**Project kick-off: pinion servo motor for heavy robots**

A maker of six-axis robots for foundries and press shops needs a main-axis servo motor with holding brake, angle sensor and pinion, for new arms and as a spare. It buys 2,000 a year on a frame contract. Our manufacturing cost must stay near €950.

**Performance**
- 25 N m continuous up to 2,000 rpm, 80 N m peak, and 4,000 rpm for single moves.
- Inverter: 400 V, 25 A continuous, 75 A peak.
- The brake holds at least 50 N m without power. It releases on 24 V DC ±10%, at 2 A or less.
- The cabinet reads a single-speed resolver (7 V, 4 kHz) and a thermistor chain.

**Fit**
- At most 200 x 200 mm across, 320 mm behind the mounting face, and 35 kg.
- The oil-filled reducer has a 100 H7 bore, 18 mm deep, and four M10 threads on a 205 mm circle. The screws go in from the motor's side.
- The reducer's wheel needs a pinion of 24 teeth, module 1.75, 18° left-handed, 20° pressure angle. The wheel is 20 mm wide, with its middle 47 mm ahead of the mounting face. It accepts 0.2 mm of backlash.
- The harness enters at the rear from underneath. It brings its own 71 x 37 mm plate, held by two M5 screws 54 mm apart, and two nine-way plugs that each need 40 mm of free length.

**Surroundings and service**
- 40 °C, dust and water jets (IP65), no fan, insulation class F.
- A repair shop must be able to draw the motor off its reducer without levers, and to renew the oil seal and the pinion-end bearing.

**Our works**
We build electric motors. We have no gear grinder, and our shrink fits stop at 0.15 mm of interference.

---

**What the pinion does to the motor**

1. **Loads.** The pinion's pitch diameter is 24 x 1.75 / cos 18° = 44.2 mm. At 80 N m the teeth carry 80 / 0.0221 = 3.6 kN along the pitch circle. With the separating force that makes 3.9 kN across the shaft, and 3.6 x tan 18° = 1.2 kN along it. The thrust reverses with the torque, so one bearing must hold both ways.

2. **Bearings.** The wheel's middle is 60 mm ahead of the front bearing's centre, and the bearings are 201 mm apart. The front one carries 3.9 x (1 + 60/201) = 5.1 kN, the rear one 1.2 kN. A 6208 (40 x 80 x 18), with a static rating of about 19 kN, is fixed in front. A 6206 floats behind under a wave washer, so the shaft can grow with heat.

3. **A separate pinion.** Teeth cut on the shaft would be cheaper, but their 47.7 mm tips will not pass a 35 mm oil seal, and the shaft's 50 mm collar blocks the other way. So the pinion has a 22 mm shank, pressed 0.05 mm tight into the shaft. At the least tightness, 0.039 mm, the pressure is 106 MPa, and friction of 0.12 over 22 mm of length carries about 210 N m. An M12 x 1 thread in its mouth takes an oil pump that drives it off.

4. **Unground flanks.** With no gear grinder, the 16MnCr5 teeth stay as hobbed and case-hardened. They are thinned for a nominal 0.15 mm of backlash, which leaves 0.05 mm of the 0.2 mm allowed for hardening and runout. The price is more noise than ground teeth make.

**Torque inside 320 mm**

5. **Rotor size.** The rotor is 95 mm across and 120 mm long. Peak torque asks for 80 / (π/2 x 0.095² x 0.12) = 47 kPa of shear at its surface, rated torque 15 kPa, which suits a motor without a fan. An 80 mm rotor would need 169 mm of length at the same shear. The motor would then reach 331 mm behind the mounting face, over the limit.

6. **Magnets.** Eight poles of N38UH magnets are glued to the core under a 0.5 mm glass band. At 4,000 rpm, 1.04 kg at 44.8 mm radius pulls 8.2 kN in all, or 8,200 / 2π / (0.5 x 120) = 22 MPa in the band. Twelve teeth and eight poles cog every 15°, so three packs are stepped by 5°. One sheet with three keyways serves all three.

7. **Winding.** Each of the twelve teeth has its own coil of 72 turns of 1 mm wire, four in parallel per phase. This keeps the end turns shorter than an overlapping winding would. Rated torque takes about 19 A, or 4.7 A per wire and 6 A/mm². The copper loses 12 x 4.7² x 0.72 Ω = 190 W hot.

**Holding a steel core in hot aluminium**

8. **Housing.** A single casting with the flange would need draft: 1.5° over 198 mm is 5 mm a side. An extruded 6063 tube with two A356 end castings has a straight outside. Its 180 mm flats are relieved at the corners to a 176 mm barrel, so a key reaches the M10 screws from behind. A full square would cover them.

9. **Stator grip.** Aluminium grows away from steel by about 0.0017 mm per kelvin at 155 mm. A dry shrink of 0.10 mm is gone after 59 K, and one that lasts to 125 °C needs over 0.18 mm, beyond our limit. So the 0.10 mm shrink is combined with epoxy, cured at 150 °C in the gap that is open then. Cooling closes the housing on the bond, which stays in compression below 150 °C: at 125 °C, 25 x 0.0017 = 0.04 mm is left. A key only sets the angle.

10. **Bearing seats.** An 80 mm seat in aluminium would open by about 0.07 mm at 105 °C. The front bearing therefore sits in a C45 liner shrunk 0.09 to 0.13 mm tight into the flange. The rear one uses the ground bore of the brake's steel body, which saves a second liner.

**A brake that the rear bearing can pass**

11. **Place and torque.** In front, a leaking oil seal would wet the friction faces, so the brake sits at the rear. Eight springs of about 180 N clamp a disc on both faces: 2 x 0.4 x 1,440 N x 49.5 mm = 57 N m. One face would hold only 28.5.

12. **Closing the motor.** The rotor goes in after the brake, with its rear bearing already on. The disc's teeth therefore stand on a 65 mm bore and the armature has 64 mm, both larger than the 62 mm bearing. The air gap is 0.2 mm, and spacers, armature and disc are finished to length to hold it.

**Leads, sensor and sealing**

13. **Leads.** Brake body, armature and end plate have a flat at the top. A moulded duct takes the winding's leads past the body and the armature there. Power and resolver sockets stand under the rear cover, with 44 mm free before each mouth. An earth lead is screwed to the rear housing.

14. **Resolver.** A bought size 21 unit sits on the shaft's tail. Its stator can be turned to set the zero, and a plastic cup keeps its leads off the turning nut.

15. **Sealing.** A 35 x 62 x 7 fluororubber seal and a pilot O-ring keep the oil out. O-rings seal both end castings, and silicone sponge seals the cover and the harness's entry. A moulded blank, glued in place, shuts a spare cable port in the top.

**Making 2,000 a year**

- Gravity dies for flange, rear housing and cover; machining follows only on working faces.
- Progressive dies for stator and rotor sheets, bonded by their own varnish.
- Two-plate moulds for caps, wedges, duct, port blank and shield. One cap fits both ends.
- Laser-cut plate, ground flat, for armature and end plate.
- Turned and ground steel for shaft, liner, collar and hub.
- Bought: bearings, seals, magnets, resolver, sockets, brake coil and screws.

**Assembly and service**

1. Bond the stack, fit caps and liners, wind, add the wedges and impregnate.
2. Drop the stator at 150 °C into the housing at 190 °C, and cure the epoxy.
3. Fit liner, bearing and clamp plate to the flange, away from the magnets.
4. Build the rotor; press on the front end, then collar, seal and pinion.
5. Build the brake, screw it to the rear housing, close the rear end, and draw the leads through.
6. Lower the rotor in. The rear bearing finds its seat first and guides the hub into the disc.
7. Set the resolver, fit its shield, latch the leads into the sockets, and fit the cover.

For repair, two M12 x 1.25 threads in the flange jack the motor off, against M10 grub screws first set in the reducer's holes. Oil pressure drives the pinion off, and the seal is free. For the bearing, the resolver is taken off and the rotor comes out with the flange, which is then pulled off the shaft. The collar gives a puller no grip, so the old bearing pushes it off and is scrapped.

**Check against the brief**

- 25 N m to 2,000 rpm: to be tested, at an estimated 19 A. I estimate 350 W of loss, the housing at 105 °C and the winding at 135 °C. Still air takes about 15 W/m²K x 0.22 m² x 65 K = 215 W of that; whether the reducer can take the other 135 W must be asked of the buyer. The hot housing needs a warning sign, which the model lacks. It will not hold 25 N m for good at 4,000 rpm.
- 80 N m peak: to be tested, at an estimated 64 A. The press fit carries 210 N m of torque as drawn, and 135 N m once shortened as told below; the front bearing carries 5.1 kN of its static 19 kN; the shank's bending and the teeth's strength must still be worked out.
- 4,000 rpm: to be tested, at an estimated 350 V.
- Brake, 50 N m: 57 N m by calculation; to be tested once bedded in. The coil takes 1.5 A at 24 V and 1.65 A at 26.4 V. Release at 21.6 V, hot and worn, is to be tested.
- Size: met, 180 x 180 mm of 200 x 200, and 282 mm of 320 behind the face.
- Mass: about 29 kg estimated; to be weighed.
- Harness interface: met for the plate, whose seat is 72 x 38 mm with M5 threads 54 mm apart, and for length, with 44 mm free for each plug against 40. The plugs' type and pin order must be had from the buyer before the sockets are fixed.
- Reducer interface: met at nominal sizes, with a 100 h7 pilot 15 mm long and four holes on 205 mm. Full-height teeth run from 37 to 58 mm ahead of the face, and the wheel from 37 to 57, so there is no margin at the rear. A wheel that sits 0.3 mm further back meets tips about 0.3 mm lower at that edge. The teeth's run-in must shrink from 5 to 4 mm, which isn't drawn yet. Backlash after hardening is to be measured, and the hobbing depth corrected by it.
- Resolver and thermistor inputs: met by the bought parts, a single-speed 7 V, 4 kHz resolver and three PTC thermistors in series. Runout at the resolver is to be measured.
- IP65 and class F: to be tested.
- Drawing off, and renewing seal and bearing: provided for; the pinion's release is to be tested, as 800 bar may not move the tightest fits. Before the motor is released, the shank's tight length must come down from 22 to 14 mm, to end ahead of the collar that squeezes the shaft onto it, and pass that test: friction of 0.12 then holds the tightest fit with about 19 kN, against the oil's 30 kN, and the loosest still carries about 135 N m, 1.7 times the peak. The model doesn't have this change yet: it still has the 22 mm length.
- Shrink limit: met by the liner, 0.13 mm at most of 0.15, though little of its grip is left near 120 °C. The stator's 0.10 mm is nominal; it keeps the limit if stack and bore together stray by less than 0.05 mm, which is to be measured; both still need tolerances in the model.
- €950: not costed, which must be done before release. The extruded housing, shared rotor sheet, single cap, unground teeth and double-duty brake body serve it.

design.py (build123d, millimetres) builds the pieces and their assembly, and ends with product, the parts list, where each made piece names the folder of its shop programs. Its other words: bodies: what moves as one, the first standing still; joins: how the copies of a body hold; joints: a tree, each at 0 in the pose drawn; after: joints that move first; stops: copies that meet at the end of a range; springs: their two ends; cables: drawn only; order: each copy with the way it comes from, and how far; show: about six seconds of the product at work; stands: false if it is held, hung or bolted down; mounted: what a wall, door or bench holds; part_of: the larger machine; in_place: wound, tied or threaded where it sits; yearly: how many are made in a year; spec: the ratings, loads, sizes and flows of such a product; drives: what moves each axis; tolerances: datums, sizes and fits that matter, by piece. Part 1 of 3:

FILE: design.py
"""Main-axis AC servo motor of a heavy industrial robot, with holding brake, resolver and helical pinion."""

import functools
import math

from build123d import *


# Every round piece has the motor's axis as its z, with +z toward the pinion and +y up.
# A station X_... is a distance along that axis from the mounting face.

# ---- Outline of the body
SIDE = 180
BARREL_D = 176  # the corners are relieved down to this, so that a key reaches the mounting screws
PLAIN_RIB, SCREW_RIB = 53, 54  # each flat ends in a plain rib and in one that takes a body screw
RIB_R, RIB_ROOT_R = 5, 3
BODY_SCREW_AT = (47, 82)
BODY_SCREW, BODY_SCREW_L, BODY_THREAD = 8, 30, 24
DOWEL_AT, DOWEL_D, DOWEL_L, DOWEL_HOLE, DOWEL_PLAY, DOWEL_TIGHT = (-44, 82), 4, 12, 8, 0.1, 0.02  # clocks each end shield
LEAD_IN, RELIEF = 0.5, 1.5
EDGE_BREAK = 0.4  # round both ends of the stator housing; the castings' edges are broken by tumbling
UNDERCUT_R, UNDERCUT_DEPTH = 1, 0.4  # grinding reliefs
STOCK = 1.5  # on the cast faces that are machined
CORE_DRAFT, MOULDED_R = 2, 0.4

# ---- Threads: pitch, clearance hole, and screw head (diameter, height, key)
PITCH = {4: 0.7, 5: 0.8, 6: 1, 8: 1.25}
TAP_DRILL = {4: 3.3, 5: 4.2, 6: 5, 8: 6.8}
CLEARANCE = {4: 4.5, 5: 5.5, 6: 6.6, 8: 9}
CAP_HEAD = {4: (7, 4, 3), 5: (8.5, 5, 4), 6: (10, 6, 5), 8: (13, 8, 6)}
BUTTON_HEAD = {4: (7.6, 2.2, 2.5), 5: (9.5, 2.75, 3)}
SUNK_HEAD = {5: (11.2, 3.1, 3)}
LOCK_WASHER = {5: (5.1, 8.8, 1.6), 8: (8.1, 12.7, 2)}  # DIN 7980: bore, outside, thickness
WASHER = {5: (5.3, 10, 1), 10: (10.5, 20, 2)}  # ISO 7089
DRILL_POINT = 140
DRILL_PAST = 3  # pitches of drilled hole under a thread

# ---- Front flange
FLANGE_T, FLANGE_DRAFT = 21, 1.5
FACET_FROM, CORNER, CORNER_R = 49, 82, 8  # two shallow facets draw each corner in
MOUNT_PCD, MOUNT_HOLE = 205, 11  # four M10, ISO 273 medium
JACK_THREAD, JACK_PITCH, JACK_DRILL = 12, 1.25, 10.8  # two of them are tapped, to jack the motor off its reducer; M10 passes
FLANGE_EDGE = 0.8  # the bright chamfer round the face and its holes
NOTCH_W, NOTCH_DEPTH = 18, 11
PILOT_D, PILOT_H, PILOT_CHAMFER = 100, 15, 1  # h7, enters the reducer
PILOT_RECESS_D, PILOT_RECESS = 86, 2
PILOT_RING_D, PILOT_CORD, X_PILOT_RING = 93, 3, 8.5
SEAL_D, SEAL_W, SEAL_MOUTH_D, X_SEAL = 62, 7, 65, 4.5  # DIN 3760 35 x 62 x 7
THROAT_D = 56
FRONT_SPIGOT_D, SPIGOT_H, SPIGOT_PLAY = 150, 7, 0.1
FRONT_SPIGOT_ID = 142
BODY_CORD, RING_SQUEEZE, RING_ROOM = 2, 0.2, 1.35  # groove depth and width go by the cord
FRONT_RING_D, REAR_RING_D = 144, 154  # every O-ring is stretched about 2% on its groove's root
HUB_D, POCKET_FLOOR, POCKET_RIB_W, POCKET_R = 104, 8, 12, 4

# ---- Bearings: bore, outside, width, inner ring's shoulder, outer ring's shoulder
FRONT_BEARING = (40, 80, 18, 52.6, 70)  # 6208, fixed
REAR_BEARING = (30, 62, 16, 40.3, 52)  # 6206, floating
SEAT_TIGHT, FIXED_PLAY, FLOATING_PLAY, SLIP = 0.01, 0.04, 0.02, 0.02  # shaft k5; the front bore is M6 once its liner is shrunk in, the rear one G6
X_FRONT_BEARING = -22
BEARING_LINER_D, BEARING_LINER_TIGHT = 90, 0.1  # both bearings sit in steel: the front one in a liner that stays tight to 120 C at least, the rear one in the brake's body
CLAMP_D, CLAMP_T, CLAMP_PCD, CLAMP_SCREWS, CLAMP_NIP = 124, 6, 108, 6, 0.2  # its screws, at 2 N m, nip the outer ring with 9 kN
CLAMP_SCREW, CLAMP_SCREW_L, CLAMP_THREAD = 5, 16, 12  # countersunk, to clear the end turns
COLLAR_D, COLLAR_L, PRESS = 52, 7, 0.06  # holds 5 kN against the teeth's thrust of 1.2 kN
WAVE_OD, WAVE_ID, WAVE_T, WAVE_H, WAVE_FREE = 61.6, 52.3, 0.7, 2.8, 5.5  # 120 N

# ---- Stator: 12 teeth, each with its own coil
HOUSING_L = 198
STATOR_D, STATOR_BORE, STACK, SHEET_T = 155, 97, 120, 0.5
# A bonded shrink fit: the pack, at 150 C and coated with a one-part epoxy for 180 C, drops into the housing at 190 C, and the epoxy cures at 150 C in a gap of 0.065.
# The cooling housing closes on that bond, which is never in tension: together they are 0.22 tight at 20 C (72 MPa), and 0.04 at 125 C, when the thermistors trip (1200 N m)
SHRINK_FIT = 0.1
STATOR_KEY_W, STATOR_KEY_H, STATOR_KEY_PLAY = 6, 1.4, 0.2  # clocks the stack to the housing, and so to the resolver
X_STACK_FRONT = -44
TEETH, TOOTH_W, TOOTH_FROM, TOOTH_TO, SLOT_MOUTH, TIP_T = 12, 14, 52, 68, 3.5, 1.5
SLOT_R, TIP_R = 0.5, 0.3
STACKING_HOLES, STACKING_PCD, STACKING_D = 3, 144, 3  # for the stacking pins, then for the end caps' pegs
STACKING_SLOT_L = 4  # they are radial slots, whose flanks centre and clock a cap however much it has shrunk
LINER_T, LINER_R, LINER_FROM, LINER_FLAP, LINER_OVERHANG = 0.25, 0.3, 52.1, 5, 4  # the overhang is the creepage from wire to iron
CAP_D, CAP_BORE, CAP_T, CAP_WALL, CAP_DRAFT, PEG_L, PEG_PLAY = 148.5, 97.5, 2, 1.6, 1, 3, 0.1
CAP_GUARD_H, CAP_GUARD_ARC, CAP_RIM_H, CAP_RIM_D = 10, 20, 8, 143
CROWN_H, CROWN_R, CROWN_CORE_AT, CROWN_CORE_L = 5.5, 1.5, 60.3, 19.6  # on each tooth: it lifts the wire over the liners' ends and rounds its bend
COIL_FROM, COIL_TO, NEEDLE_LANE = 52.6, 67.5, 3  # along the tooth, and between two coils, for a winding needle of 2.4
WEDGE_W, WEDGE_FROM, WEDGE_PLAY, WEDGE_OVERHANG, WEDGE_SLOPE, DIVIDER_T = 10, 51.4, 0.05, 12, 5, 2  # the wedge shuts a slot, and its stem parts the two phases in it
THERMISTOR, THERMISTOR_ANGLES, X_THERMISTOR = (2, 10, 3), (150, 180, 210), -176

# ---- Rotor: 8 poles of surface magnets under a glass band, in three packs
ROTOR_D, BAND_T, MAGNET_T, POLES, MAGNET_ARC, PACKS = 95, 0.5, 4.5, 8, 41, 3
MAGNET_END_PLAY = 0.4  # a magnet is so much shorter than its pack, and drops in between the next packs' ribs; resin fills the gaps
CORE_SEAT_D, CORE_KEY_L, CORE_KEY_PLAY = 44, 110, 0.1
POLE_RIB_W, POLE_RIB_H, LIGHTENING_D, LIGHTENING_PCD = 2.8, 1, 8, 64
BALANCE_D, BALANCE_T = 94, 4

# ---- Shaft and pinion
SHAFT_NOSE_D, X_SHAFT_FRONT = 35, 21
SHAFT_COLLAR_D, HUB_SHOULDER_D, HUB_SEAT_D, TAIL_D, RESOLVER_SEAT_D = 50, 39, 35, 24, 12.7
NUT_THREAD, NUT_PITCH, NUT_AF, NUT_T, NUT_INSERT_T, X_SHAFT_REAR = 10, 1, 16, 8.4, 3, -274  # ISO 10511
PINION_TEETH, PINION_MODULE, PINION_HELIX, PRESSURE_ANGLE, BACKLASH = 24, 1.75, -18, 20, 0.15  # left-handed
NECK_D, NECK_L, PINION_W, PINION_RUN_IN = 39, 11, 27, 5
PINION_BOSS_D, PINION_BOSS_H = 26, 2
PUMP_THREAD, PUMP_PITCH, PUMP_THREAD_L = 12, 1, 14  # in its mouth: with the screw out, oil pumped in here at up to 800 bar drives the pinion off, for a new seal or bearing
# The shank is tight only ahead of the bearing, whose journal it would swell; friction there carries 200 N m at least
SHANK_D, SHANK_L, SHANK_TIGHT, SHANK_BAND = 22, 40, 0.05, 24
PINION_SCREW, PINION_SCREW_L, PINION_SCREW_SEAT, PINION_THREAD = 6, 70, 16, 15
PINION_COUNTERBORE = PUMP_THREAD - PUMP_PITCH  # the fine thread's core is the counterbore of DIN 974-1 for the screw's head

# ---- Holding brake: 8 springs of 180 N on the disc's two faces hold 56 N m; at 21.6 V the magnet lifts them across a gap of 0.42 at 120 C, and of 0.38 at 150 C
BRAKE_D, BRAKE_BODY_T, BRAKE_FLAT, AIR_GAP = 138, 24, 64, 0.2  # the flat makes way for the lead bush; spacers and armature are ground and the disc is faced, so the gap is within 0.05
BRAKE_COIL_ID, BRAKE_COIL_OD, BRAKE_COIL_DEPTH, BRAKE_LEAD_D, BRAKE_LEAD_ANGLE, POTTING = 83, 110, 17.5, 6, 67.5, 0.4
BRAKE_PCD, BRAKE_SCREW, BRAKE_SCREW_L, BRAKE_THREAD = 124, 5, 20, 13
SPRINGS, SPRING_D, SPRING_WIRE, SPRING_COILS, SPRING_L, SPRING_FREE, SPRING_POCKET_D = 8, 10, 1.8, 5, 17, 21.6, 10.5
ARMATURE_T, ARMATURE_BORE, END_PLATE_T, END_PLATE_BORE, GRIND = 7.8, 64, 4.8, 84, 0.1
DISC_D, DISC_FACE_ID, DISC_T, DISC_STOCK, DISC_RELIEF, DISC_COLLAR_D, DISC_COLLAR_L = 112, 86, 5, 0.3, 0.5, 80, 10  # one moulding of friction compound
DISC_ROOT_R = 2  # between web and collar; it stays 1 clear of the end plate's bore
SPACER_D, SPACER_PLAY, SPACER_SCREW_L, SPACER_THREAD = 9, 0.3, 25, 9
HUB_TEETH, HUB_MODULE, HUB_L, X_HUB, HUB_TIGHT, HUB_BOSS_D, HUB_BOSS_L = 34, 2, 24, -201, 0.02, 52, 6  # so large that the rear bearing passes through the disc
SPLINE_THINNING, SPLINE_LEAD_IN = 0.1, 2.5  # off the teeth of hub and of disc
HUB_RING_D, HUB_CORD, X_HUB_RING = 60, 2, -188  # an O-ring under the disc's teeth centres them and stops their rattle
KEY_W, KEY_H, KEY_L, KEY_IN_SHAFT, KEY_IN_HUB = 10, 8, 22, 5, 3.3  # DIN 6885 A
CIRCLIP_T, CIRCLIP_GROOVE_D, CIRCLIP_GROOVE_W = 1.5, 33, 1.6  # DIN 471 35 x 1.5

# ---- Rear housing; depths are from its joint face
REAR_L, REAR_DRAFT, LUG_T = 54, 1, 8
CHANNEL_AT, CHANNEL_R, CHANNEL_EDGE_R = (39.5, 74.5), 5, 2  # the channel that each rear screw lies in
SPOT_D, SPOT = 14, 1
REAR_SPIGOT_D, REAR_SPIGOT_ID, CHAMBER_D, CHAMBER_FLAT = 160, 151, 160, 68
BRAKE_SEAT, WEB_BACK, PAD_TOP, CAST_R = 9, 15.5, 18, 2
BRAKE_BOSS_H, RESOLVER_BOSS_D, SHOULDER_D = 3, 74, 46  # the low boss centres the brake by its bearing seat
WINDOW_AT, WINDOW_L, WINDOW_W = (0, 69.2), 36, 10  # for the winding's leads
BUSH_WALL, BUSH_PLAY, BUSH_DRAFT, BUSH_LIP, BUSH_LIP_T = 1.2, 0.1, 0.5, 1, 1.5  # it guides them past the brake
SLEEVE_D, SLEEVE_BORE = 5.8, 5  # on the brake's leads
PAD_D, BRAKE_PAD_D, WEB_LEAD_D = 11, 13, 8
PORT_AT, PORT_L, PORT_W, PORT_DEPTH = (-1, 29.5), 56, 25, 18  # the spare cable port in the top
BLANK_L, BLANK_W, BLANK_T, BLANK_SEAT, BLANK_SEAM = 72, 45, 1.5, 88, 0.5
BLANK_DISH, BLANK_DISH_SLOPE, BLANK_COLLAR, BLANK_PLAY = 0.8, 70, 5, 0.8
GLAND_AT, GLAND_PORT_L, GLAND_PORT_W, GLAND_SEAT = (1, 33), 36, 28, 82.5  # the harness's entry, underneath
GLAND_L, GLAND_W, GLAND_T, GLAND_R, GLAND_SCREW_SPAN, GLAND_SCREW_L, GLAND_THREAD = 71, 37, 3, 8, 54, 12, 9.5  # blind threads
GROMMET_HOLE, GROMMET_BORE, GROMMET_D, GROMMET_LIP, GROMMET_SKIN, GROMMET_PANEL, GROMMET_ROOM = 20, 15, 25, 2, 0.8, 1.5, 27

# ---- Rear cover
GASKET_T, GASKET_INSET, GASKET_GRIP, COVER_STOCK = 1.5, 1, 0.1, 1  # silicone sponge, squeezed by a third down to washers that it grips
COVER_H, COVER_EDGE_H, COVER_CROWN_D, COVER_TIP_D, COVER_WALL, COVER_DRAFT, COVER_INSET = 8, 3, 160, 208, 3.5, 2, 0.3
COVER_SCREW, COVER_SCREW_L, COVER_THREAD, COVER_SEAT_D, COVER_BOSS_D = 5, 16, 14, 11, 16
COVER_SCREW_AT, FIFTH_SCREW_AT = (-44, 81), (81, 0)
COVER_PIN_AT, COVER_PIN_HOLE = (82, 24), 3.8  # two dowels hold the gasket, and let the cover seat one way only

# ---- Resolver, sockets and earth
RESOLVER_D, RESOLVER_L, RESOLVER_ROTOR_D, RESOLVER_ROTOR_L, RESOLVER_GAP, X_RESOLVER = 52, 18, 32, 22, 0.4, -257
RESOLVER_KEY_W, RESOLVER_KEY_L, RESOLVER_KEY_IN_SHAFT, RESOLVER_KEY_IN_HUB = 3, 10, 1.8, 1.4  # DIN 6885 A, in line with the rotor core's key
RESOLVER_PCD, SMALL_SCREW, SMALL_SCREW_L, SMALL_THREAD = 62, 4, 10, 11
CLEAT_D, CLEAT_T, CLEAT_SEAT_D, CLEAT_NIP = 16, 4, 17, 0.3  # the boss is relieved under each cleat, so that it presses on the resolver
SHIELD_D, SHIELD_H, SHIELD_T, SHIELD_EAR_W = 42, 20, 2, 10
SOCKET_AT = (52, 11)  # 44 mm lie free before each mouth, for a plug and the bend of its leads
SOCKET_W, SOCKET_L, SOCKET_H, SOCKET_EAR_T, SOCKET_SPAN, SOCKET_ROW, CONTACT_PITCH = 24, 26, 30, 3, 38, 19, 6
EARTH_AT, EARTH_SCREW, EARTH_SCREW_L, TERMINAL_T = (-8, 52), 5, 10, 1

# ---- Limits of fits: lower and upper deviation from the nominal size
FRONT_JOURNAL_LIMITS, REAR_JOURNAL_LIMITS, PILOT_LIMITS = (0.002, 0.013), (0.002, 0.011), (-0.035, 0)  # ISO 286: k5, k5, h7
LINER_SEAT_LIMITS, CORE_BORE_LIMITS = (-0.022, 0), (-0.04, 0.04)
COAXIAL = 0.04  # the zone that the axes of pilot, liner's seat and resolver's seat lie in

# ---- Sizes that follow
HALF = SIDE / 2
X_HOUSING = -FLANGE_T
X_REAR = X_HOUSING - HOUSING_L
X_GASKET = X_REAR - REAR_L
GASKET_GAP = WASHER[COVER_SCREW][2]
X_COVER = X_GASKET - GASKET_GAP
X_STACK = X_STACK_FRONT - STACK
X_COLLAR = X_FRONT_BEARING + FRONT_BEARING[2]
X_BRAKE = X_REAR - BRAKE_SEAT
X_POLE_FACE = X_BRAKE + BRAKE_BODY_T
X_ARMATURE = X_POLE_FACE + AIR_GAP
X_DISC = X_ARMATURE + ARMATURE_T
X_END_PLATE = X_DISC + DISC_T
X_REAR_BEARING = X_BRAKE + BRAKE_BOSS_H + WAVE_H
X_PAD = X_REAR - PAD_TOP
X_RESOLVER_ROTOR = X_RESOLVER - (RESOLVER_ROTOR_L - RESOLVER_L) / 2
X_KEY, X_CORE_KEY, X_RESOLVER_KEY = X_HUB + HUB_L / 2, X_STACK + STACK / 2, X_RESOLVER + RESOLVER_L / 2
SPACER_L = X_END_PLATE - X_POLE_FACE
SHEETS = round(STACK / SHEET_T)
CORE_D = ROTOR_D - 2 * (BAND_T + MAGNET_T)
PACK_L, PACK_SHEETS = STACK / PACKS, SHEETS // PACKS
MAGNET_L = PACK_L - MAGNET_END_PLAY
SKEW_STEP = 360 / math.lcm(TEETH, POLES) / PACKS  # from pack to pack: their cogging cancels, to 2% of the rated torque
PACK_ANGLES = [(k - 1) * (3 * 360 / POLES - SKEW_STEP) for k in range(PACKS)]
MAGNET_ANGLES = [pack + 360 * k / POLES for pack in PACK_ANGLES for k in range(POLES)]
PINION_TIP_D = PINION_MODULE * (PINION_TEETH / math.cos(math.radians(PINION_HELIX)) + 2)
PINION_END = NECK_L + PINION_W + PINION_BOSS_H
HUB_TIP_D = HUB_MODULE * (HUB_TEETH + 2)
HUB_ROOT_D, DISC_BORE, DISC_ROOT_D = (HUB_TIP_D + k * HUB_MODULE for k in (-4.5, -3.5, 0.5))
SHANK_BORE_L = SHANK_L + 2
SLOT_HALF_ANGLE = 180 / TEETH


def tan(degrees):
    return math.tan(math.radians(degrees))


def polar(radius, degrees):
    return radius * math.cos(math.radians(degrees)), radius * math.sin(math.radians(degrees))


def turned_by(point, degrees):
    c, s = polar(1, degrees)
    return point[0] * c - point[1] * s, point[0] * s + point[1] * c


def pinwheel(point):
    return [turned_by(point, 90 * k) for k in range(4)]


def on_circle(diameter, count, start=0):
    return [polar(diameter / 2, start + 360 * k / count) for k in range(count)]


BODY_SCREWS = pinwheel(BODY_SCREW_AT)
MOUNT_HOLES = on_circle(MOUNT_PCD, 4, 45)
PLAIN_HOLES, JACK_HOLES = MOUNT_HOLES[::2], MOUNT_HOLES[1::2]
CLAMP_HOLES = on_circle(CLAMP_PCD, CLAMP_SCREWS)
COVER_SCREWS = [*pinwheel(COVER_SCREW_AT), FIFTH_SCREW_AT]
COVER_PINS = [(side * COVER_PIN_AT[0], COVER_PIN_AT[1]) for side in (1, -1)]
BRAKE_SCREWS = on_circle(BRAKE_PCD, 4, 45)  # from behind into the brake's body, and from the front through its spacers
SPRING_SEATS = on_circle(BRAKE_PCD, SPRINGS, 180 / SPRINGS)
BRAKE_LEAD_AT = polar((BRAKE_COIL_ID + BRAKE_COIL_OD) / 4, BRAKE_LEAD_ANGLE)
RESOLVER_CLAMPS = on_circle(RESOLVER_PCD, 3, 30)
SHIELD_SCREWS = on_circle(RESOLVER_PCD, 3, 90)
SOCKET_SCREWS = [(side * SOCKET_AT[0], SOCKET_AT[1] + end * SOCKET_SPAN / 2) for side in (1, -1) for end in (1, -1)]
GLAND_SCREWS = [(-GLAND_SCREW_SPAN / 2, 0), (GLAND_SCREW_SPAN / 2, 0)]
STACKING_PINS = on_circle(STACKING_PCD, STACKING_HOLES)
PORT_PLANE = Plane((PORT_AT[0], BLANK_SEAT, -PORT_AT[1]), x_dir=(1, 0, 0), z_dir=(0, 1, 0))
GLAND_PLANE = Plane((GLAND_AT[0], -GLAND_SEAT, -GLAND_AT[1]), x_dir=(1, 0, 0), z_dir=(0, -1, 0))


# ---------------------------------------------------------------- Sketches and cutters that pieces share

def half_section(points):
    """What is revolved about z, from (diameter, z) corners."""
    with BuildSketch(Plane.XZ) as section:
        with BuildLine():
            Polyline(*[(d / 2, z) for d, z in points], close=True)
        make_face()
    return section.sketch


def ring_section(bore, outside, length, edge=LEAD_IN):
    return half_section([(bore, edge), (bore + 2 * edge, 0), (outside - 2 * edge, 0), (outside, edge), (outside, length - edge),
                         (outside - 2 * edge, length), (bore + 2 * edge, length), (bore, length - edge)])


def point_length(d):
    return d / 2 / tan(DRILL_POINT / 2)


def drill_depth(size, thread):
    return thread + DRILL_PAST * PITCH[size]


def drilled(d, depth):
    """A blind hole from z = 0 down, with the drill's point."""
    with BuildPart() as hole:
        revolve(half_section([(0, 0), (d, 0), (d, -depth), (0, -depth - point_length(d))]), Axis.Z)
    return hole.part


def tapped(size, thread):
    """A blind tapped hole from z = 0 down."""
    with BuildPart() as hole:
        add(drilled(TAP_DRILL[size], drill_depth(size, thread)))
        Cylinder(size / 2, thread, align=(Align.CENTER, Align.CENTER, Align.MAX))
    return hole.part


def facing(z, way, points):
    """Places on a face at z that looks along way (1 or -1)."""
    return [Location((x, y, z), (0 if way > 0 else 180, 0, 0)) for x, y in points]


def ring_groove(d, cord, middle):
    """An O-ring's groove in a spigot of diameter d: root diameter, lower and upper flank."""
    return d - 2 * cord * (1 - RING_SQUEEZE), middle - cord * RING_ROOM / 2, middle + cord * RING_ROOM / 2


def groove_section(d, root, low, high):
    return half_section([(root, low), (d + 2, low), (d + 2, high), (root, high)])


def undercut(d, shoulder, way):
    """The round grinding relief on a seat of diameter d that runs from its shoulder along way (1 or -1): root diameter and middle."""
    return d - 2 * UNDERCUT_DEPTH, shoulder + way * UNDERCUT_R


def undercut_section(root, middle):
    with BuildSketch(Plane.XZ) as section:
        with Locations((root / 2 + UNDERCUT_R, middle)):
            Circle(UNDERCUT_R)
    return section.sketch


def near(shapes, points):
    return [s for s in shapes if any(math.dist((s.X, s.Y), p) < 0.01 for p in points)]


def barrel_corners(sketch):
    return [v for v in sketch.vertices() if abs(math.hypot(v.X, v.Y) - BARREL_D / 2) < 0.01]


def inside_rings(part):
    """The whole circles about z at which a wall meets a floor in an inside corner."""
    rings = [e for e in part.edges().filter_by(GeomType.CIRCLE) if e.is_closed and math.hypot(e.arc_center.X, e.arc_center.Y) < 0.01]
    return [e for e in rings if sum(part.is_inside((e.radius + dr, 0, e.arc_center.Z + dz)) for dr in (0.2, -0.2) for dz in (0.2, -0.2)) == 3]


def body_outline():
    """Four flats round a barrel."""
    with BuildSketch() as outline:
        Circle(BARREL_D / 2)
        with PolarLocations(0, 4):
            Polygon((-PLAIN_RIB, 0), (SCREW_RIB, 0), (SCREW_RIB, HALF), (-PLAIN_RIB, HALF), align=None)
        fillet(barrel_corners(outline), RIB_ROOT_R)
        fillet(near(outline.vertices(), pinwheel((-PLAIN_RIB, HALF)) + pinwheel((SCREW_RIB, HALF))), RIB_R)
    return outline.sketch


def rear_outline():
    """The body's outline with a channel in place of each screw rib."""
    wall, floor = CHANNEL_AT
    with BuildSketch() as outline:
        Circle(BARREL_D / 2)
        with PolarLocations(0, 4):
            Polygon((-PLAIN_RIB, 0), (SCREW_RIB, 0), (SCREW_RIB, floor), (wall, floor), (wall, HALF), (-PLAIN_RIB, HALF), align=None)
        fillet(barrel_corners(outline), RIB_ROOT_R)
        fillet(near(outline.vertices(), pinwheel((-PLAIN_RIB, HALF))), RIB_R)
        fillet(near(outline.vertices(), pinwheel(CHANNEL_AT)), CHANNEL_R)
        fillet(near(outline.vertices(), pinwheel((wall, HALF)) + pinwheel((SCREW_RIB, floor))), CHANNEL_EDGE_R)
    return outline.sketch


def slot_corners():
    """One side of a stator slot that lies along x, from its mouth to the middle of its floor."""
    return [(STATOR_BORE / 2 - 1, -SLOT_MOUTH / 2), (STATOR_BORE / 2 + TIP_T, -SLOT_MOUTH / 2), turned_by((TOOTH_FROM, TOOTH_W / 2), -SLOT_HALF_ANGLE),
            turned_by((TOOTH_TO, TOOTH_W / 2), -SLOT_HALF_ANGLE), (TOOTH_TO / math.cos(math.radians(SLOT_HALF_ANGLE)), 0)]


def stator_slot():
    side = slot_corners()
    with BuildSketch() as slot:
        Polygon(*side, *[(x, -y) for x, y in side[-2::-1]], align=None)
        fillet(slot.vertices().filter_by_position(Axis.X, side[2][0] - 0.1, STATOR_D), SLOT_R)
        fillet(near(slot.vertices(), [side[1], (side[1][0], -side[1][1])]), TIP_R)
    return slot.sketch


def toothed_ring(bore, outside):
    with BuildSketch() as ring:
        Circle(outside / 2)
        Circle(bore / 2, mode=Mode.SUBTRACT)
        with PolarLocations(0, TEETH, SLOT_HALF_ANGLE):
            add(stator_slot(), mode=Mode.SUBTRACT)
    return ring.sketch


def tooth_gap(module, teeth, helix, root, tip, play):
    """The room between two involute teeth, about +x, from radius root to radius tip."""
    pitch = module * teeth / math.cos(math.radians(helix)) / 2
    pressure = math.atan(tan(PRESSURE_ANGLE) / math.cos(math.radians(helix)))
    base = pitch * math.cos(pressure)

    def flank(radius, side):
        roll = math.acos(min(base / radius, 1))
        half = math.pi / (2 * teeth) + play / (2 * pitch) - (math.tan(pressure) - pressure) + (math.tan(roll) - roll)
        return polar(radius, side * math.degrees(half))

    with BuildSketch() as gap:
        with BuildLine():
            for side in (1, -1):
                if root < base:
                    Line(flank(root, side), flank(base, side))
                ThreePointArc(flank(max(root, base), side), flank(pitch, side), flank(tip, side))
            ThreePointArc(flank(root, -1), (root, 0), flank(root, 1))
            Polyline(flank(tip, -1), (tip + module, 0), flank(tip, 1))
        make_face()
    return gap.sketch


# ---------------------------------------------------------------- Front flange

def flange_outline():
    with BuildSketch() as outline:
        Polygon(*[turned_by(p, 90 * k) for k in range(4) for p in ((HALF, FACET_FROM), (CORNER, CORNER), (FACET_FROM, HALF))], align=None)
        fillet(near(outline.vertices(), pinwheel((CORNER, CORNER))), CORNER_R)
    return outline.sketch


def flange_pockets():
    """Between the bearing's hub and the spigot, parted by ribs that take the clamp plate's screws."""
    with BuildSketch() as pockets:
        Circle(FRONT_SPIGOT_ID / 2 - 3 * STOCK)
        Circle(HUB_D / 2, mode=Mode.SUBTRACT)
        with PolarLocations(CLAMP_PCD / 2, CLAMP_SCREWS):
            Rectangle(FRONT_SPIGOT_ID - HUB_D, POCKET_RIB_W, mode=Mode.SUBTRACT)
        fillet(pockets.vertices(), POCKET_R)
    return pockets.sketch


@functools.cache
def flange_casting():
    back, lean = -FLANGE_T - STOCK, 2 * tan(CORE_DRAFT)
    pilot, spigot, inner = PILOT_D + 2 * STOCK, FRONT_SPIGOT_D + 2 * STOCK, FRONT_SPIGOT_ID - 2 * STOCK
    seat, throat, mouth = BEARING_LINER_D - 2 * STOCK, THROAT_D - 2 * STOCK, SEAL_D - 2 * STOCK
    with BuildPart() as casting:
        with BuildSketch(Plane.XY.offset(STOCK)):
            add(flange_outline())
        extrude(amount=back - STOCK, taper=FLANGE_DRAFT)
        revolve(half_section([(0, 0), (pilot + lean * (PILOT_H + STOCK), 0), (pilot, PILOT_H + STOCK), (0, PILOT_H + STOCK)]), Axis.Z)
        revolve(half_section([(inner - lean * SPIGOT_H, back), (spigot + lean * SPIGOT_H, back), (spigot, back - SPIGOT_H), (inner, back - SPIGOT_H)]), Axis.Z)
        revolve(half_section([(0, back), (seat, back), (seat - lean * FRONT_BEARING[2], X_COLLAR - STOCK), (throat, X_COLLAR - STOCK), (throat - 1, STOCK), (throat, X_SEAL + STOCK),
                              (mouth - 1, X_SEAL + STOCK), (mouth, PILOT_H + STOCK), (0, PILOT_H + STOCK)]), Axis.Z, mode=Mode.SUBTRACT)
        fillet(inside_rings(casting.part), CAST_R)
        with BuildSketch(Plane.XY.offset(back)):
            add(flange_pockets())
        extrude(amount=-back - POCKET_FLOOR, taper=CORE_DRAFT, mode=Mode.SUBTRACT)
        fillet(casting.edges().filter_by_position(Axis.Z, -POCKET_FLOOR - 0.01, -POCKET_FLOOR + 0.01), CAST_R)
    return casting.part


# Turned profiles are (diameter, z)
SWING = 240
FRONT_SEAT_D, FRONT_FIT_D = FRONT_BEARING[1] + FIXED_PLAY, FRONT_SPIGOT_D - SPIGOT_PLAY
FLANGE_FRONT = [(PILOT_D - 2 * PILOT_CHAMFER, PILOT_H), (PILOT_D - SLIP, PILOT_H - 1.5 * PILOT_CHAMFER), (PILOT_D - SLIP, 0), (SWING, 0)]
FLANGE_MOUTH = [(PILOT_RECESS_D, PILOT_H), (PILOT_RECESS_D, PILOT_H - PILOT_RECESS), (SEAL_MOUTH_D, PILOT_H - PILOT_RECESS),
                (SEAL_D, X_SEAL + SEAL_W), (SEAL_D, X_SEAL), (THROAT_D, X_SEAL)]
FLANGE_BORE = [(FRONT_SPIGOT_ID, -FLANGE_T - SPIGOT_H), (FRONT_SPIGOT_ID, -FLANGE_T), (BEARING_LINER_D + 2 * LEAD_IN, -FLANGE_T), (BEARING_LINER_D, LEAD_IN - FLANGE_T),
               (BEARING_LINER_D, X_COLLAR), (FRONT_BEARING[4], X_COLLAR), (FRONT_BEARING[4], X_COLLAR + RELIEF), (THROAT_D, X_COLLAR + RELIEF)]
FLANGE_BACK = [(FRONT_FIT_D - 2 * LEAD_IN, -FLANGE_T - SPIGOT_H), (FRONT_FIT_D, LEAD_IN - FLANGE_T - SPIGOT_H), (FRONT_FIT_D, -FLANGE_T), (SWING, -FLANGE_T)]
PILOT_GROOVE = ring_groove(PILOT_D, PILOT_CORD, X_PILOT_RING)
FRONT_GROOVE = ring_groove(FRONT_SPIGOT_D, BODY_CORD, -FLANGE_T - SPIGOT_H / 2)


def make_front_flange():
    with BuildPart() as flange:
        add(flange_casting())
        revolve(half_section([*FLANGE_FRONT, *FLANGE_BACK[::-1], *FLANGE_BORE, *FLANGE_MOUTH[::-1]]), Axis.Z, mode=Mode.INTERSECT)
        revolve(groove_section(PILOT_D, *PILOT_GROOVE), Axis.Z, mode=Mode.SUBTRACT)
        revolve(groove_section(FRONT_SPIGOT_D, *FRONT_GROOVE), Axis.Z, mode=Mode.SUBTRACT)
        with BuildPart(mode=Mode.SUBTRACT):  # the chamfer round the face
            Box(SWING, SWING, FLANGE_EDGE, align=(Align.CENTER, Align.CENTER, Align.MAX))
            with BuildSketch(Plane.XY.offset(-FLANGE_EDGE)):
                add(flange_outline())
            extrude(amount=FLANGE_EDGE, taper=45, mode=Mode.SUBTRACT)
        with BuildSketch():  # the body screws' notches, open to the rim
            with PolarLocations(0, 4):
                with Locations((BODY_SCREW_AT[0], BODY_SCREW_AT[1] + NOTCH_W / 2)):
                    SlotCenterToCenter(NOTCH_W, NOTCH_W, rotation=90)
        extrude(amount=-NOTCH_DEPTH, mode=Mode.SUBTRACT)
        for places, d in ((PLAIN_HOLES, MOUNT_HOLE), (JACK_HOLES, JACK_THREAD)):
            with Locations(*places):
                CounterSinkHole(d / 2, MOUNT_HOLE / 2 + FLANGE_EDGE, counter_sink_angle=90)
        with Locations(*BODY_SCREWS):
            Hole(CLEARANCE[BODY_SCREW] / 2)
        with Locations(*facing(-FLANGE_T, -1, CLAMP_HOLES)):
            add(tapped(CLAMP_SCREW, CLAMP_THREAD), mode=Mode.SUBTRACT)
        with Locations(*facing(-FLANGE_T, -1, [DOWEL_AT])):
            add(drilled(DOWEL_D + DOWEL_PLAY, DOWEL_HOLE), mode=Mode.SUBTRACT)
    return flange.part


BEARING_LINER = (FRONT_SEAT_D, BEARING_LINER_D + BEARING_LINER_TIGHT, FLANGE_T + X_COLLAR - LEAD_IN)


def make_bearing_liner():  # the flange's grip closes its bore to M6, which leaves the cold bearing its clearance; at 100 C it is G7
    return chamfered_ring(*BEARING_LINER)


# ---------------------------------------------------------------- Stator housing: z = 0 at its front end

STATOR_SEAT_D, STATOR_SHOULDER = STATOR_D - SHRINK_FIT, X_STACK_FRONT - X_HOUSING
HOUSING_BORE = [(REAR_SPIGOT_D + 2 * LEAD_IN, -HOUSING_L), (REAR_SPIGOT_D, RELIEF - HOUSING_L), (REAR_SPIGOT_D, SPIGOT_H + 1 - HOUSING_L),
                (STATOR_D + 1, SPIGOT_H + 3 - HOUSING_L), (STATOR_D + 1, STATOR_SHOULDER - STACK - 6), (STATOR_SEAT_D, STATOR_SHOULDER - STACK - 4),
                (STATOR_SEAT_D, STATOR_SHOULDER), (FRONT_SPIGOT_D, STATOR_SHOULDER), (FRONT_SPIGOT_D, -RELIEF), (FRONT_SPIGOT_D + 2 * LEAD_IN, 0)]
RUN_OUT = (REAR_SPIGOT_D, STATOR_SHOULDER + 7, STATOR_SHOULDER + 11)  # the keyway ends in this groove, short of the O-ring's seat
KEYWAY_W, KEYWAY_TO = STATOR_KEY_W + STATOR_KEY_PLAY, STATOR_D / 2 + STATOR_KEY_H + 2 * STATOR_KEY_PLAY


def make_stator_housing():
    with BuildPart() as housing:
        extrude(body_outline(), amount=-HOUSING_L)
        chamfer(housing.edges().filter_by(Plane.XY), EDGE_BREAK)
        revolve(half_section([(0, -HOUSING_L), *HOUSING_BORE, (0, 0)]), Axis.Z, mode=Mode.SUBTRACT)
        d, low, high = RUN_OUT
        revolve(half_section([(0, low), (d, low), (d, high), (0, high)]), Axis.Z, mode=Mode.SUBTRACT)
        with BuildSketch(Plane.XY.offset(RUN_OUT[1])):
            Rectangle(KEYWAY_TO, KEYWAY_W, align=(Align.MIN, Align.CENTER))
        extrude(amount=-HOUSING_L, mode=Mode.SUBTRACT)
        for z, way in ((0, 1), (-HOUSING_L, -1)):
            with Locations(*facing(z, way, BODY_SCREWS)):
                add(tapped(BODY_SCREW, BODY_THREAD), mode=Mode.SUBTRACT)
            with Locations(*facing(z, way, [DOWEL_AT])):
                add(drilled(DOWEL_D - DOWEL_TIGHT, DOWEL_HOLE), mode=Mode.SUBTRACT)
    return housing.part


# ---------------------------------------------------------------- Rear housing: z = 0 at its joint face

def chamber_outline():
    """The room for resolver and sockets, flat over the harness's entry."""
    with BuildSketch() as outline:
        Circle(CHAMBER_D / 2)
        with Locations((0, -CHAMBER_FLAT)):
            Rectangle(SIDE, HALF, align=(Align.CENTER, Align.MAX), mode=Mode.SUBTRACT)
        with Locations(FIFTH_SCREW_AT):
            Circle(COVER_BOSS_D / 2, mode=Mode.SUBTRACT)
        fillet(outline.vertices().filter_by_position(Axis.X, CHAMBER_D / 2 - COVER_BOSS_D, CHAMBER_D), RIB_R)
        fillet(outline.vertices().group_by(Axis.Y)[0], RIB_R)
    return outline.sketch


def lead_window(grown=0):
    with BuildSketch() as window:
        with Locations(WINDOW_AT):
            SlotOverall(WINDOW_L + 2 * grown, WINDOW_W + 2 * grown)
    return window.sketch


RESOLVER_FACE = X_RESOLVER - X_REAR
WAVE_SEAT = BRAKE_BOSS_H - BRAKE_SEAT
REAR_SEAT_D, REAR_FIT_D, BOSS_FIT_D = REAR_BEARING[1] + FLOATING_PLAY, REAR_SPIGOT_D - SPIGOT_PLAY, REAR_BEARING[1] - SLIP
REAR_FRONT = [(REAR_FIT_D - 2 * LEAD_IN, SPIGOT_H), (REAR_FIT_D, SPIGOT_H - LEAD_IN), (REAR_FIT_D, 0), (SWING, 0)]
RESOLVER_BORE = [(RESOLVER_D + FLOATING_PLAY + 2 * LEAD_IN, RESOLVER_FACE), (RESOLVER_D + FLOATING_PLAY, RESOLVER_FACE + LEAD_IN),
                 (RESOLVER_D + FLOATING_PLAY, RESOLVER_FACE + RESOLVER_L), (SHOULDER_D, RESOLVER_FACE + RESOLVER_L)]
REAR_GROOVE = ring_groove(REAR_SPIGOT_D, BODY_CORD, SPIGOT_H / 2)
PADS = [*((p, BRAKE_PAD_D) for p in BRAKE_SCREWS), *((p, PAD_D) for p in [*SOCKET_SCREWS, EARTH_AT])]


@functools.cache
def rear_casting():
    lean, back, floor = 2 * tan(CORE_DRAFT), -REAR_L - STOCK, -BRAKE_SEAT + STOCK
    spigot, inner, boss, throat = REAR_SPIGOT_D + 2 * STOCK, REAR_SPIGOT_ID - 2 * STOCK, REAR_BEARING[1] + 2 * STOCK, SHOULDER_D - 2 * STOCK
    top, boss_top, boss_end = SPIGOT_H + STOCK, WAVE_SEAT + STOCK, RESOLVER_FACE - STOCK
    with BuildPart() as casting:
        with BuildSketch(Plane.XY.offset(STOCK)):
            add(rear_outline())
        extrude(amount=back - STOCK, taper=REAR_DRAFT)
        with BuildSketch(Plane.XY.offset(STOCK)):  # the four screw lugs
            add(body_outline())
        extrude(amount=-LUG_T - STOCK, taper=REAR_DRAFT)
        revolve(half_section([(0, 0), (spigot + lean * top, 0), (spigot, top), (0, top)]), Axis.Z)
        revolve(half_section([(0, top), (inner, top), (inner - lean * (top - floor), floor), (boss + lean * (boss_top - floor), floor), (boss, boss_top), (0, boss_top)]),
                Axis.Z, mode=Mode.SUBTRACT)
        with BuildSketch(Plane.XY.offset(back)):
            add(chamber_outline())
        extrude(amount=-WEB_BACK - back, taper=CORE_DRAFT, mode=Mode.SUBTRACT)
        with BuildSketch(Plane.XY.offset(-WEB_BACK)):
            Circle(RESOLVER_BOSS_D / 2 + 1)
        extrude(amount=boss_end + WEB_BACK, taper=CORE_DRAFT)
        with BuildSketch(Plane.XY.offset(-WEB_BACK)):
            for at, d in PADS:
                with Locations(at):
                    Circle(d / 2)
        extrude(amount=WEB_BACK - PAD_TOP - SPOT, taper=2 * CORE_DRAFT)
        fillet(casting.edges().filter_by_position(Axis.Z, -WEB_BACK - 0.01, -WEB_BACK + 0.01), CAST_R)
        revolve(half_section([(0, boss_top), (throat - 2, boss_top), (throat, boss_end), (0, boss_end)]), Axis.Z, mode=Mode.SUBTRACT)
        fillet(inside_rings(casting.part), CAST_R)
    return casting.part

def make_rear_housing():
    with BuildPart() as housing:
        add(rear_casting())
        revolve(half_section([(REAR_SPIGOT_ID, SPIGOT_H), *REAR_FRONT, (SWING, -REAR_L), (RESOLVER_BOSS_D + 8, -REAR_L), (RESOLVER_BOSS_D + 8, RESOLVER_FACE), *RESOLVER_BORE,
                              (SHOULDER_D, WAVE_SEAT), (BOSS_FIT_D - 2 * LEAD_IN, WAVE_SEAT), (BOSS_FIT_D, WAVE_SEAT - LEAD_IN), (BOSS_FIT_D, -BRAKE_SEAT),
                              (REAR_SPIGOT_ID, -BRAKE_SEAT)]), Axis.Z, mode=Mode.INTERSECT)
        revolve(groove_section(REAR_SPIGOT_D, *REAR_GROOVE), Axis.Z, mode=Mode.SUBTRACT)
        with BuildSketch(Plane.XY.offset(-PAD_TOP)):  # pads and screw lugs are spot-faced
            for at, d in PADS:
                with Locations(at):
                    Circle(d / 2)
        extrude(amount=-2 * SPOT, mode=Mode.SUBTRACT)
        with BuildSketch(Plane.XY.offset(SPOT - LUG_T)):
            with Locations(*BODY_SCREWS):
                Circle(SPOT_D / 2)
        extrude(amount=-REAR_L, mode=Mode.SUBTRACT)
        with BuildSketch(Plane.XY.offset(-BRAKE_SEAT)):  # through the web
            add(lead_window())
            for places, d in ((BRAKE_SCREWS, CLEARANCE[BRAKE_SCREW]), (SOCKET_SCREWS, SMALL_SCREW), ([EARTH_AT], EARTH_SCREW), ([BRAKE_LEAD_AT], WEB_LEAD_D)):
                with Locations(*places):
                    Circle(d / 2)
        extrude(amount=BRAKE_SEAT - PAD_TOP - SPOT, mode=Mode.SUBTRACT)
        with Locations(*BODY_SCREWS):
            Hole(CLEARANCE[BODY_SCREW] / 2, LUG_T)
        with Locations(DOWEL_AT):
            add(drilled(DOWEL_D + DOWEL_PLAY, DOWEL_HOLE), mode=Mode.SUBTRACT)
        with Locations(*facing(-REAR_L, -1, COVER_PINS)):
            add(drilled(DOWEL_D - DOWEL_TIGHT, DOWEL_HOLE), mode=Mode.SUBTRACT)
        with Locations(*facing(-REAR_L, -1, COVER_SCREWS)):
            add(tapped(COVER_SCREW, COVER_THREAD), mode=Mode.SUBTRACT)
        with Locations(*facing(RESOLVER_FACE, -1, RESOLVER_CLAMPS + SHIELD_SCREWS)):
            add(tapped(SMALL_SCREW, SMALL_THREAD), mode=Mode.SUBTRACT)
        with BuildSketch(Plane.XY.offset(RESOLVER_FACE)):
            with Locations(*RESOLVER_CLAMPS):
                Circle(CLEAT_SEAT_D / 2)
        extrude(amount=CLEAT_NIP, mode=Mode.SUBTRACT)
        with BuildSketch(PORT_PLANE):  # the blank's seat and the port under it
            SlotOverall(BLANK_L + 2 * BLANK_SEAM, BLANK_W + 2 * BLANK_SEAM)
        extrude(amount=HALF - BLANK_SEAT, mode=Mode.SUBTRACT)
        with BuildSketch(PORT_PLANE):
            SlotOverall(PORT_L, PORT_W)
        extrude(amount=-PORT_DEPTH, mode=Mode.SUBTRACT)
        with BuildSketch(GLAND_PLANE):  # the gland plate lies sunk in the underside
            RectangleRounded(GLAND_L + 2 * BLANK_SEAM, GLAND_W + 2 * BLANK_SEAM, GLAND_R + BLANK_SEAM)
        extrude(amount=HALF - GLAND_SEAT, mode=Mode.SUBTRACT)
        with BuildSketch(GLAND_PLANE):
            SlotOverall(GLAND_PORT_L, GLAND_PORT_W)
        extrude(amount=-PORT_DEPTH, mode=Mode.SUBTRACT)
        with Locations(*[GLAND_PLANE.location * Pos(*p) for p in GLAND_SCREWS]):
            add(tapped(COVER_SCREW, GLAND_THREAD), mode=Mode.SUBTRACT)
    return housing.part


# ---------------------------------------------------------------- Covers and gaskets

GASKET_HOLE = WASHER[COVER_SCREW][1] - GASKET_GRIP


def make_cover_gasket():
    with BuildPart() as gasket:
        with BuildSketch():
            offset(rear_outline(), -GASKET_INSET)
            add(chamber_outline(), mode=Mode.SUBTRACT)
            with Locations(*COVER_SCREWS):
                Circle(GASKET_HOLE / 2, mode=Mode.SUBTRACT)
            with Locations(*COVER_PINS):
                Circle((DOWEL_D - GASKET_GRIP) / 2, mode=Mode.SUBTRACT)
        extrude(amount=-GASKET_T)
    return gasket.part


@functools.cache
def cover_casting():
    with BuildPart() as casting:
        with BuildSketch(Plane.XY.offset(COVER_STOCK)):
            offset(rear_outline(), -COVER_INSET)
        extrude(amount=-COVER_H - COVER_STOCK, taper=COVER_DRAFT)
        revolve(half_section([(COVER_CROWN_D, -COVER_H), (COVER_TIP_D, -COVER_EDGE_H), (SWING, -COVER_EDGE_H), (SWING, -COVER_H)]), Axis.Z, mode=Mode.SUBTRACT)
        with BuildSketch(Plane.XY.offset(COVER_STOCK)):
            add(chamber_outline())
        extrude(amount=COVER_WALL - COVER_H - COVER_STOCK, taper=2 * CORE_DRAFT, mode=Mode.SUBTRACT)
        fillet(casting.faces().filter_by(Plane.XY).sort_by(Axis.Z)[1].edges(), CAST_R)
    return casting.part


def make_rear_cover():
    with BuildPart() as cover:
        add(cover_casting())
        split(bisect_by=Plane.XY, keep=Keep.BOTTOM)
        with Locations(*facing(-COVER_H, -1, COVER_SCREWS)):
            CounterBoreHole(CLEARANCE[COVER_SCREW] / 2, COVER_SEAT_D / 2, COVER_H - COVER_EDGE_H)
        with Locations(*COVER_PINS):
            Hole((DOWEL_D + 2 * DOWEL_PLAY) / 2, COVER_PIN_HOLE)
    return cover.part


def make_port_blank():
    """Closes the spare port: an oblong patch, dished over the opening, with a collar that enters it."""
    collar_l, collar_w = PORT_L - BLANK_PLAY, PORT_W - BLANK_PLAY
    with BuildPart() as blank:
        with BuildSketch():
            SlotOverall(BLANK_L, BLANK_W)
        extrude(amount=BLANK_T, taper=CORE_DRAFT)
        with BuildSketch():
            SlotOverall(collar_l, collar_w)
        extrude(amount=-BLANK_COLLAR, taper=CORE_DRAFT)
        with BuildSketch(Plane.XY.offset(BLANK_T)):
            SlotOverall(PORT_L, PORT_W)
        extrude(amount=-BLANK_DISH, taper=BLANK_DISH_SLOPE, mode=Mode.SUBTRACT)
        with BuildSketch(Plane.XY.offset(-BLANK_COLLAR)):
            SlotOverall(collar_l - 2 * BLANK_T, collar_w - 2 * BLANK_T)
        extrude(amount=BLANK_COLLAR - BLANK_DISH, taper=CORE_DRAFT, mode=Mode.SUBTRACT)
        _, floor, underside = blank.faces().filter_by(Plane.XY).sort_by(Axis.Z)[:3]
        fillet(floor.edges() + underside.inner_wires()[0].edges(), MOULDED_R)
    return blank.part


def gland_outline(hole):
    with BuildSketch() as outline:
        RectangleRounded(GLAND_L, GLAND_W, GLAND_R)
        with Locations(*GLAND_SCREWS):
            Circle(hole / 2, mode=Mode.SUBTRACT)
    return outline.sketch


def gland_blank():
    with BuildPart() as blank:
        extrude(gland_outline(CLEARANCE[COVER_SCREW]), amount=GLAND_T)
        Hole(GROMMET_HOLE / 2)
    return blank.part


def make_gland_plate():
    with BuildPart() as plate:
        add(gland_blank())
        Cylinder(GROMMET_ROOM / 2, GLAND_T - GROMMET_PANEL, align=(Align.CENTER, Align.CENTER, Align.MIN), mode=Mode.SUBTRACT)
    return plate.part


def make_gland_gasket():
    with BuildPart() as gasket:
        with BuildSketch():
            add(gland_outline(GASKET_HOLE))
            SlotOverall(GLAND_PORT_L, GLAND_PORT_W, mode=Mode.SUBTRACT)
        extrude(amount=GASKET_T)
    return gasket.part


BUSH_L = X_END_PLATE - X_REAR + WEB_BACK


def make_lead_bush():
    """A duct from the window in the rear housing's web to beyond the brake's armature; z = 0 is the web's back."""
    with BuildPart() as bush:
        extrude(lead_window(-BUSH_PLAY), amount=BUSH_L, taper=BUSH_DRAFT)
        extrude(lead_window(BUSH_LIP), amount=-BUSH_LIP_T)
        with BuildSketch(Plane.XY.offset(-BUSH_LIP_T)):
            add(lead_window(-BUSH_PLAY - BUSH_WALL))
        extrude(amount=BUSH_LIP_T + BUSH_L, taper=BUSH_DRAFT, mode=Mode.SUBTRACT)
    return bush.part


# ---------------------------------------------------------------- Stator

def make_stator_lamination():
    with BuildPart() as sheet:
        with BuildSketch():
            add(toothed_ring(STATOR_BORE, STATOR_D))
            with Locations((STATOR_D / 2, 0)):  # the key, in the housing's keyway
                RectangleRounded(2 * STATOR_KEY_H, STATOR_KEY_W, TIP_R)
            with PolarLocations(STACKING_PCD / 2, STACKING_HOLES):
                SlotOverall(STACKING_SLOT_L, STACKING_D, mode=Mode.SUBTRACT)
        extrude(amount=SHEET_T)
    return sheet.part


def make_slot_liner():
    """Aramid and polyester laminate, folded to lie on the floor and flanks of a slot and between its coils and the teeth's tips."""
    def wall(inset):
        flank = TOOTH_W / 2 + inset
        side = [turned_by(p, -SLOT_HALF_ANGLE) for p in ((LINER_FROM + inset, TOOTH_W / 2 + LINER_FLAP), (LINER_FROM + inset, flank), (TOOTH_TO - inset, flank))]
        return [*side, ((TOOTH_TO - inset) / math.cos(math.radians(SLOT_HALF_ANGLE)), 0), *[(x, -y) for x, y in side[::-1]]]

    with BuildPart() as liner:
        with BuildSketch():
            with BuildLine():
                FilletPolyline(*wall(0), radius=LINER_R + LINER_T)
                FilletPolyline(*wall(LINER_T), radius=LINER_R)
                for end in (0, -1):
                    Line(wall(0)[end], wall(LINER_T)[end])
            make_face()
        extrude(amount=STACK + 2 * LINER_OVERHANG)
    return liner.part


def make_slot_wedge():
    """Lies along x like its slot: the head between the teeth's tips and the liner's flaps, the stem in the needle's lane; z = 0 is the middle of the stack."""
    def under_flap(y):
        return (LINER_FROM - WEDGE_PLAY) / math.cos(math.radians(SLOT_HALF_ANGLE)) - y * tan(SLOT_HALF_ANGLE), y

    root, end, length = under_flap(DIVIDER_T / 2), (TOOTH_TO - 2 * LINER_T) / math.cos(math.radians(SLOT_HALF_ANGLE)), STACK + 2 * WEDGE_OVERHANG
    side = [(WEDGE_FROM, WEDGE_W / 2), under_flap(WEDGE_W / 2), root, (end, DIVIDER_T / 2 - (end - root[0]) * tan(CAP_DRAFT))]
    with BuildPart() as wedge:
        with BuildSketch() as section:
            Polygon(*[(x, -y) for x, y in side], *side[::-1], align=None)
            fillet(near(section.vertices(), [root, (root[0], -root[1])]), MOULDED_R)
        extrude(amount=length / 2, both=True)
        with BuildSketch(Plane.XZ):  # its ends slope, to lead it in
            Polygon(*[(x, way * (length / 2 - (x - WEDGE_FROM) * tan(WEDGE_SLOPE))) for x, way in ((WEDGE_FROM, -1), (end, -1), (end, 1), (WEDGE_FROM, 1))], align=None)
        extrude(amount=WEDGE_W, both=True, mode=Mode.INTERSECT)
    return wedge.part


def make_winding_cap():
    """Insulates an end of the stack, crowns its teeth, and keeps the end turns off the rotor and the housing."""
    with BuildPart() as cap:
        extrude(toothed_ring(CAP_BORE, CAP_D), amount=CAP_T)
        with BuildSketch(Plane.XZ.rotated((0, 0, -CAP_GUARD_ARC / 2))) as guard:
            with Locations((CAP_BORE / 2 + CAP_WALL / 2 + 0.1, CAP_T)):
                Trapezoid(CAP_WALL, CAP_GUARD_H, 90 - CAP_DRAFT, align=(Align.CENTER, Align.MIN))
        one = revolve(guard.sketch, Axis.Z, CAP_GUARD_ARC, mode=Mode.PRIVATE)
        for way in (1, -1):  # draft on the guard's ends
            leaning = Plane((0, 0, CAP_T), x_dir=(1, 0, 0), z_dir=(0, way, tan(CAP_DRAFT)))
            one = split(one, Rot(0, 0, way * CAP_GUARD_ARC / 2) * leaning, Keep.BOTTOM, mode=Mode.PRIVATE)
        with PolarLocations(0, TEETH):
            add(one)
        with BuildSketch(Plane.XZ):
            with Locations((CAP_RIM_D / 2 + CAP_WALL / 2, CAP_T)):
                Trapezoid(CAP_WALL, CAP_RIM_H, 90 - CAP_DRAFT, align=(Align.CENTER, Align.MIN))
        revolve(axis=Axis.Z)
        fillet(inside_rings(cap.part), MOULDED_R)
        with BuildSketch(Plane.YZ.offset(CAP_BORE / 2 + CAP_WALL / 2)) as section:  # a crown, from the guard to the rim
            with Locations((0, CAP_T)):
                Trapezoid(TOOTH_W, CROWN_H - CAP_T, 90 - CAP_DRAFT, align=(Align.CENTER, Align.MIN))
            fillet(section.vertices().group_by(Axis.Y)[-1], CROWN_R)
        crown = extrude(amount=(CAP_RIM_D - CAP_BORE) / 2 - CAP_WALL / 4, mode=Mode.PRIVATE)
        with BuildPart(mode=Mode.PRIVATE) as core:  # which is cored from below
            with BuildSketch():
                with Locations((CROWN_CORE_AT, 0)):
                    RectangleRounded(CROWN_CORE_L, TOOTH_W - 2 * CAP_WALL, CROWN_R)
            extrude(amount=CROWN_H - CAP_T, taper=CORE_DRAFT)
            fillet(core.edges().group_by(Axis.Z)[-1], MOULDED_R)
        with PolarLocations(0, TEETH):
            add(crown)
            add(core.part, mode=Mode.SUBTRACT)
        with BuildSketch():
            with Locations(*STACKING_PINS):
                Circle((STACKING_D - PEG_PLAY) / 2)
        extrude(amount=-PEG_L, taper=CAP_DRAFT)
    return cap.part


def coil_build(along):
    """How thick the turns lie at this distance along a tooth."""
    return along * tan(SLOT_HALF_ANGLE) - NEEDLE_LANE / 2 / math.cos(math.radians(SLOT_HALF_ANGLE)) - TOOTH_W / 2 - LINER_T


def make_stator_coil():
    """72 turns of one 1 mm wire, laid by a needle round the tooth that lies along x; z = 0 is the middle of the stack."""
    inner_w, inner_l = TOOTH_W + 2 * LINER_T, STACK + 2 * CROWN_H
    with BuildPart() as coil:
        for along in (COIL_FROM, COIL_TO):
            with BuildSketch(Plane.YZ.offset(along)):
                RectangleRounded(inner_w + 2 * coil_build(along), inner_l + 2 * coil_build(along), CROWN_R + coil_build(along))
        loft()
        with BuildSketch(Plane.YZ):
            RectangleRounded(inner_w, inner_l, CROWN_R)
        extrude(amount=STATOR_D / 2, mode=Mode.SUBTRACT)
    return coil.part


def make_thermistor():
    with BuildPart() as bead:
        Box(*THERMISTOR, align=(Align.MIN, Align.CENTER, Align.CENTER))
        fillet(bead.edges().filter_by(Axis.Y), THERMISTOR[0] / 4)
    return bead.part


# ---------------------------------------------------------------- Rotor

def make_rotor_lamination():
    with BuildPart() as sheet:
        with BuildSketch() as outline:
            Circle(CORE_D / 2)
            with PolarLocations(CORE_D / 2, POLES, 180 / POLES):  # ribs that space the magnets
                RectangleRounded(2 * POLE_RIB_H, POLE_RIB_W, TIP_R)
            Circle((CORE_SEAT_D - PRESS) / 2, mode=Mode.SUBTRACT)
            with Locations(*[Rot(0, 0, angle) for angle in PACK_ANGLES]):  # each pack has another of these keyways on the key
                RectangleRounded(CORE_SEAT_D / 2 + KEY_IN_HUB, KEY_W + CORE_KEY_PLAY, TIP_R, align=(Align.MIN, Align.CENTER), mode=Mode.SUBTRACT)
            with PolarLocations(LIGHTENING_PCD / 2, POLES):
                Circle(LIGHTENING_D / 2, mode=Mode.SUBTRACT)
        extrude(amount=SHEET_T)
    return sheet.part


def make_magnet():
    with BuildPart() as magnet:
        with BuildSketch(Plane.XZ.rotated((0, 0, -MAGNET_ARC / 2))):
            with Locations((CORE_D / 2, 0)):
                Rectangle(MAGNET_T, MAGNET_L, align=Align.MIN)
        revolve(axis=Axis.Z, revolution_arc=MAGNET_ARC)
    return magnet.part


def tube(bore, outside, length):
    with BuildPart() as plain:
        with BuildSketch():
            Circle(outside / 2)
            Circle(bore / 2, mode=Mode.SUBTRACT)
        extrude(amount=length)
    return plain.part


def chamfered_ring(bore, outside, length, edge=LEAD_IN):
    with BuildPart() as ring:
        revolve(ring_section(bore, outside, length, edge), Axis.Z)
    return ring.part


def make_rotor_band():
    return tube(ROTOR_D - 2 * BAND_T, ROTOR_D, STACK)


def make_balancing_plate():
    return chamfered_ring(CORE_SEAT_D - PRESS, BALANCE_D, BALANCE_T)


# The shaft's z is the station itself. Its steps, from the pinion's end: diameter, and the station where it ends
X_CORE_SHOULDER, X_CORE_END = X_STACK_FRONT + BALANCE_T, X_STACK - BALANCE_T - 1
FRONT_JOURNAL_D, REAR_JOURNAL_D, HUB_JOURNAL_D, RESOLVER_JOURNAL_D = FRONT_BEARING[0] + SEAT_TIGHT, REAR_BEARING[0] + SEAT_TIGHT, HUB_SEAT_D + HUB_TIGHT, RESOLVER_SEAT_D - SLIP
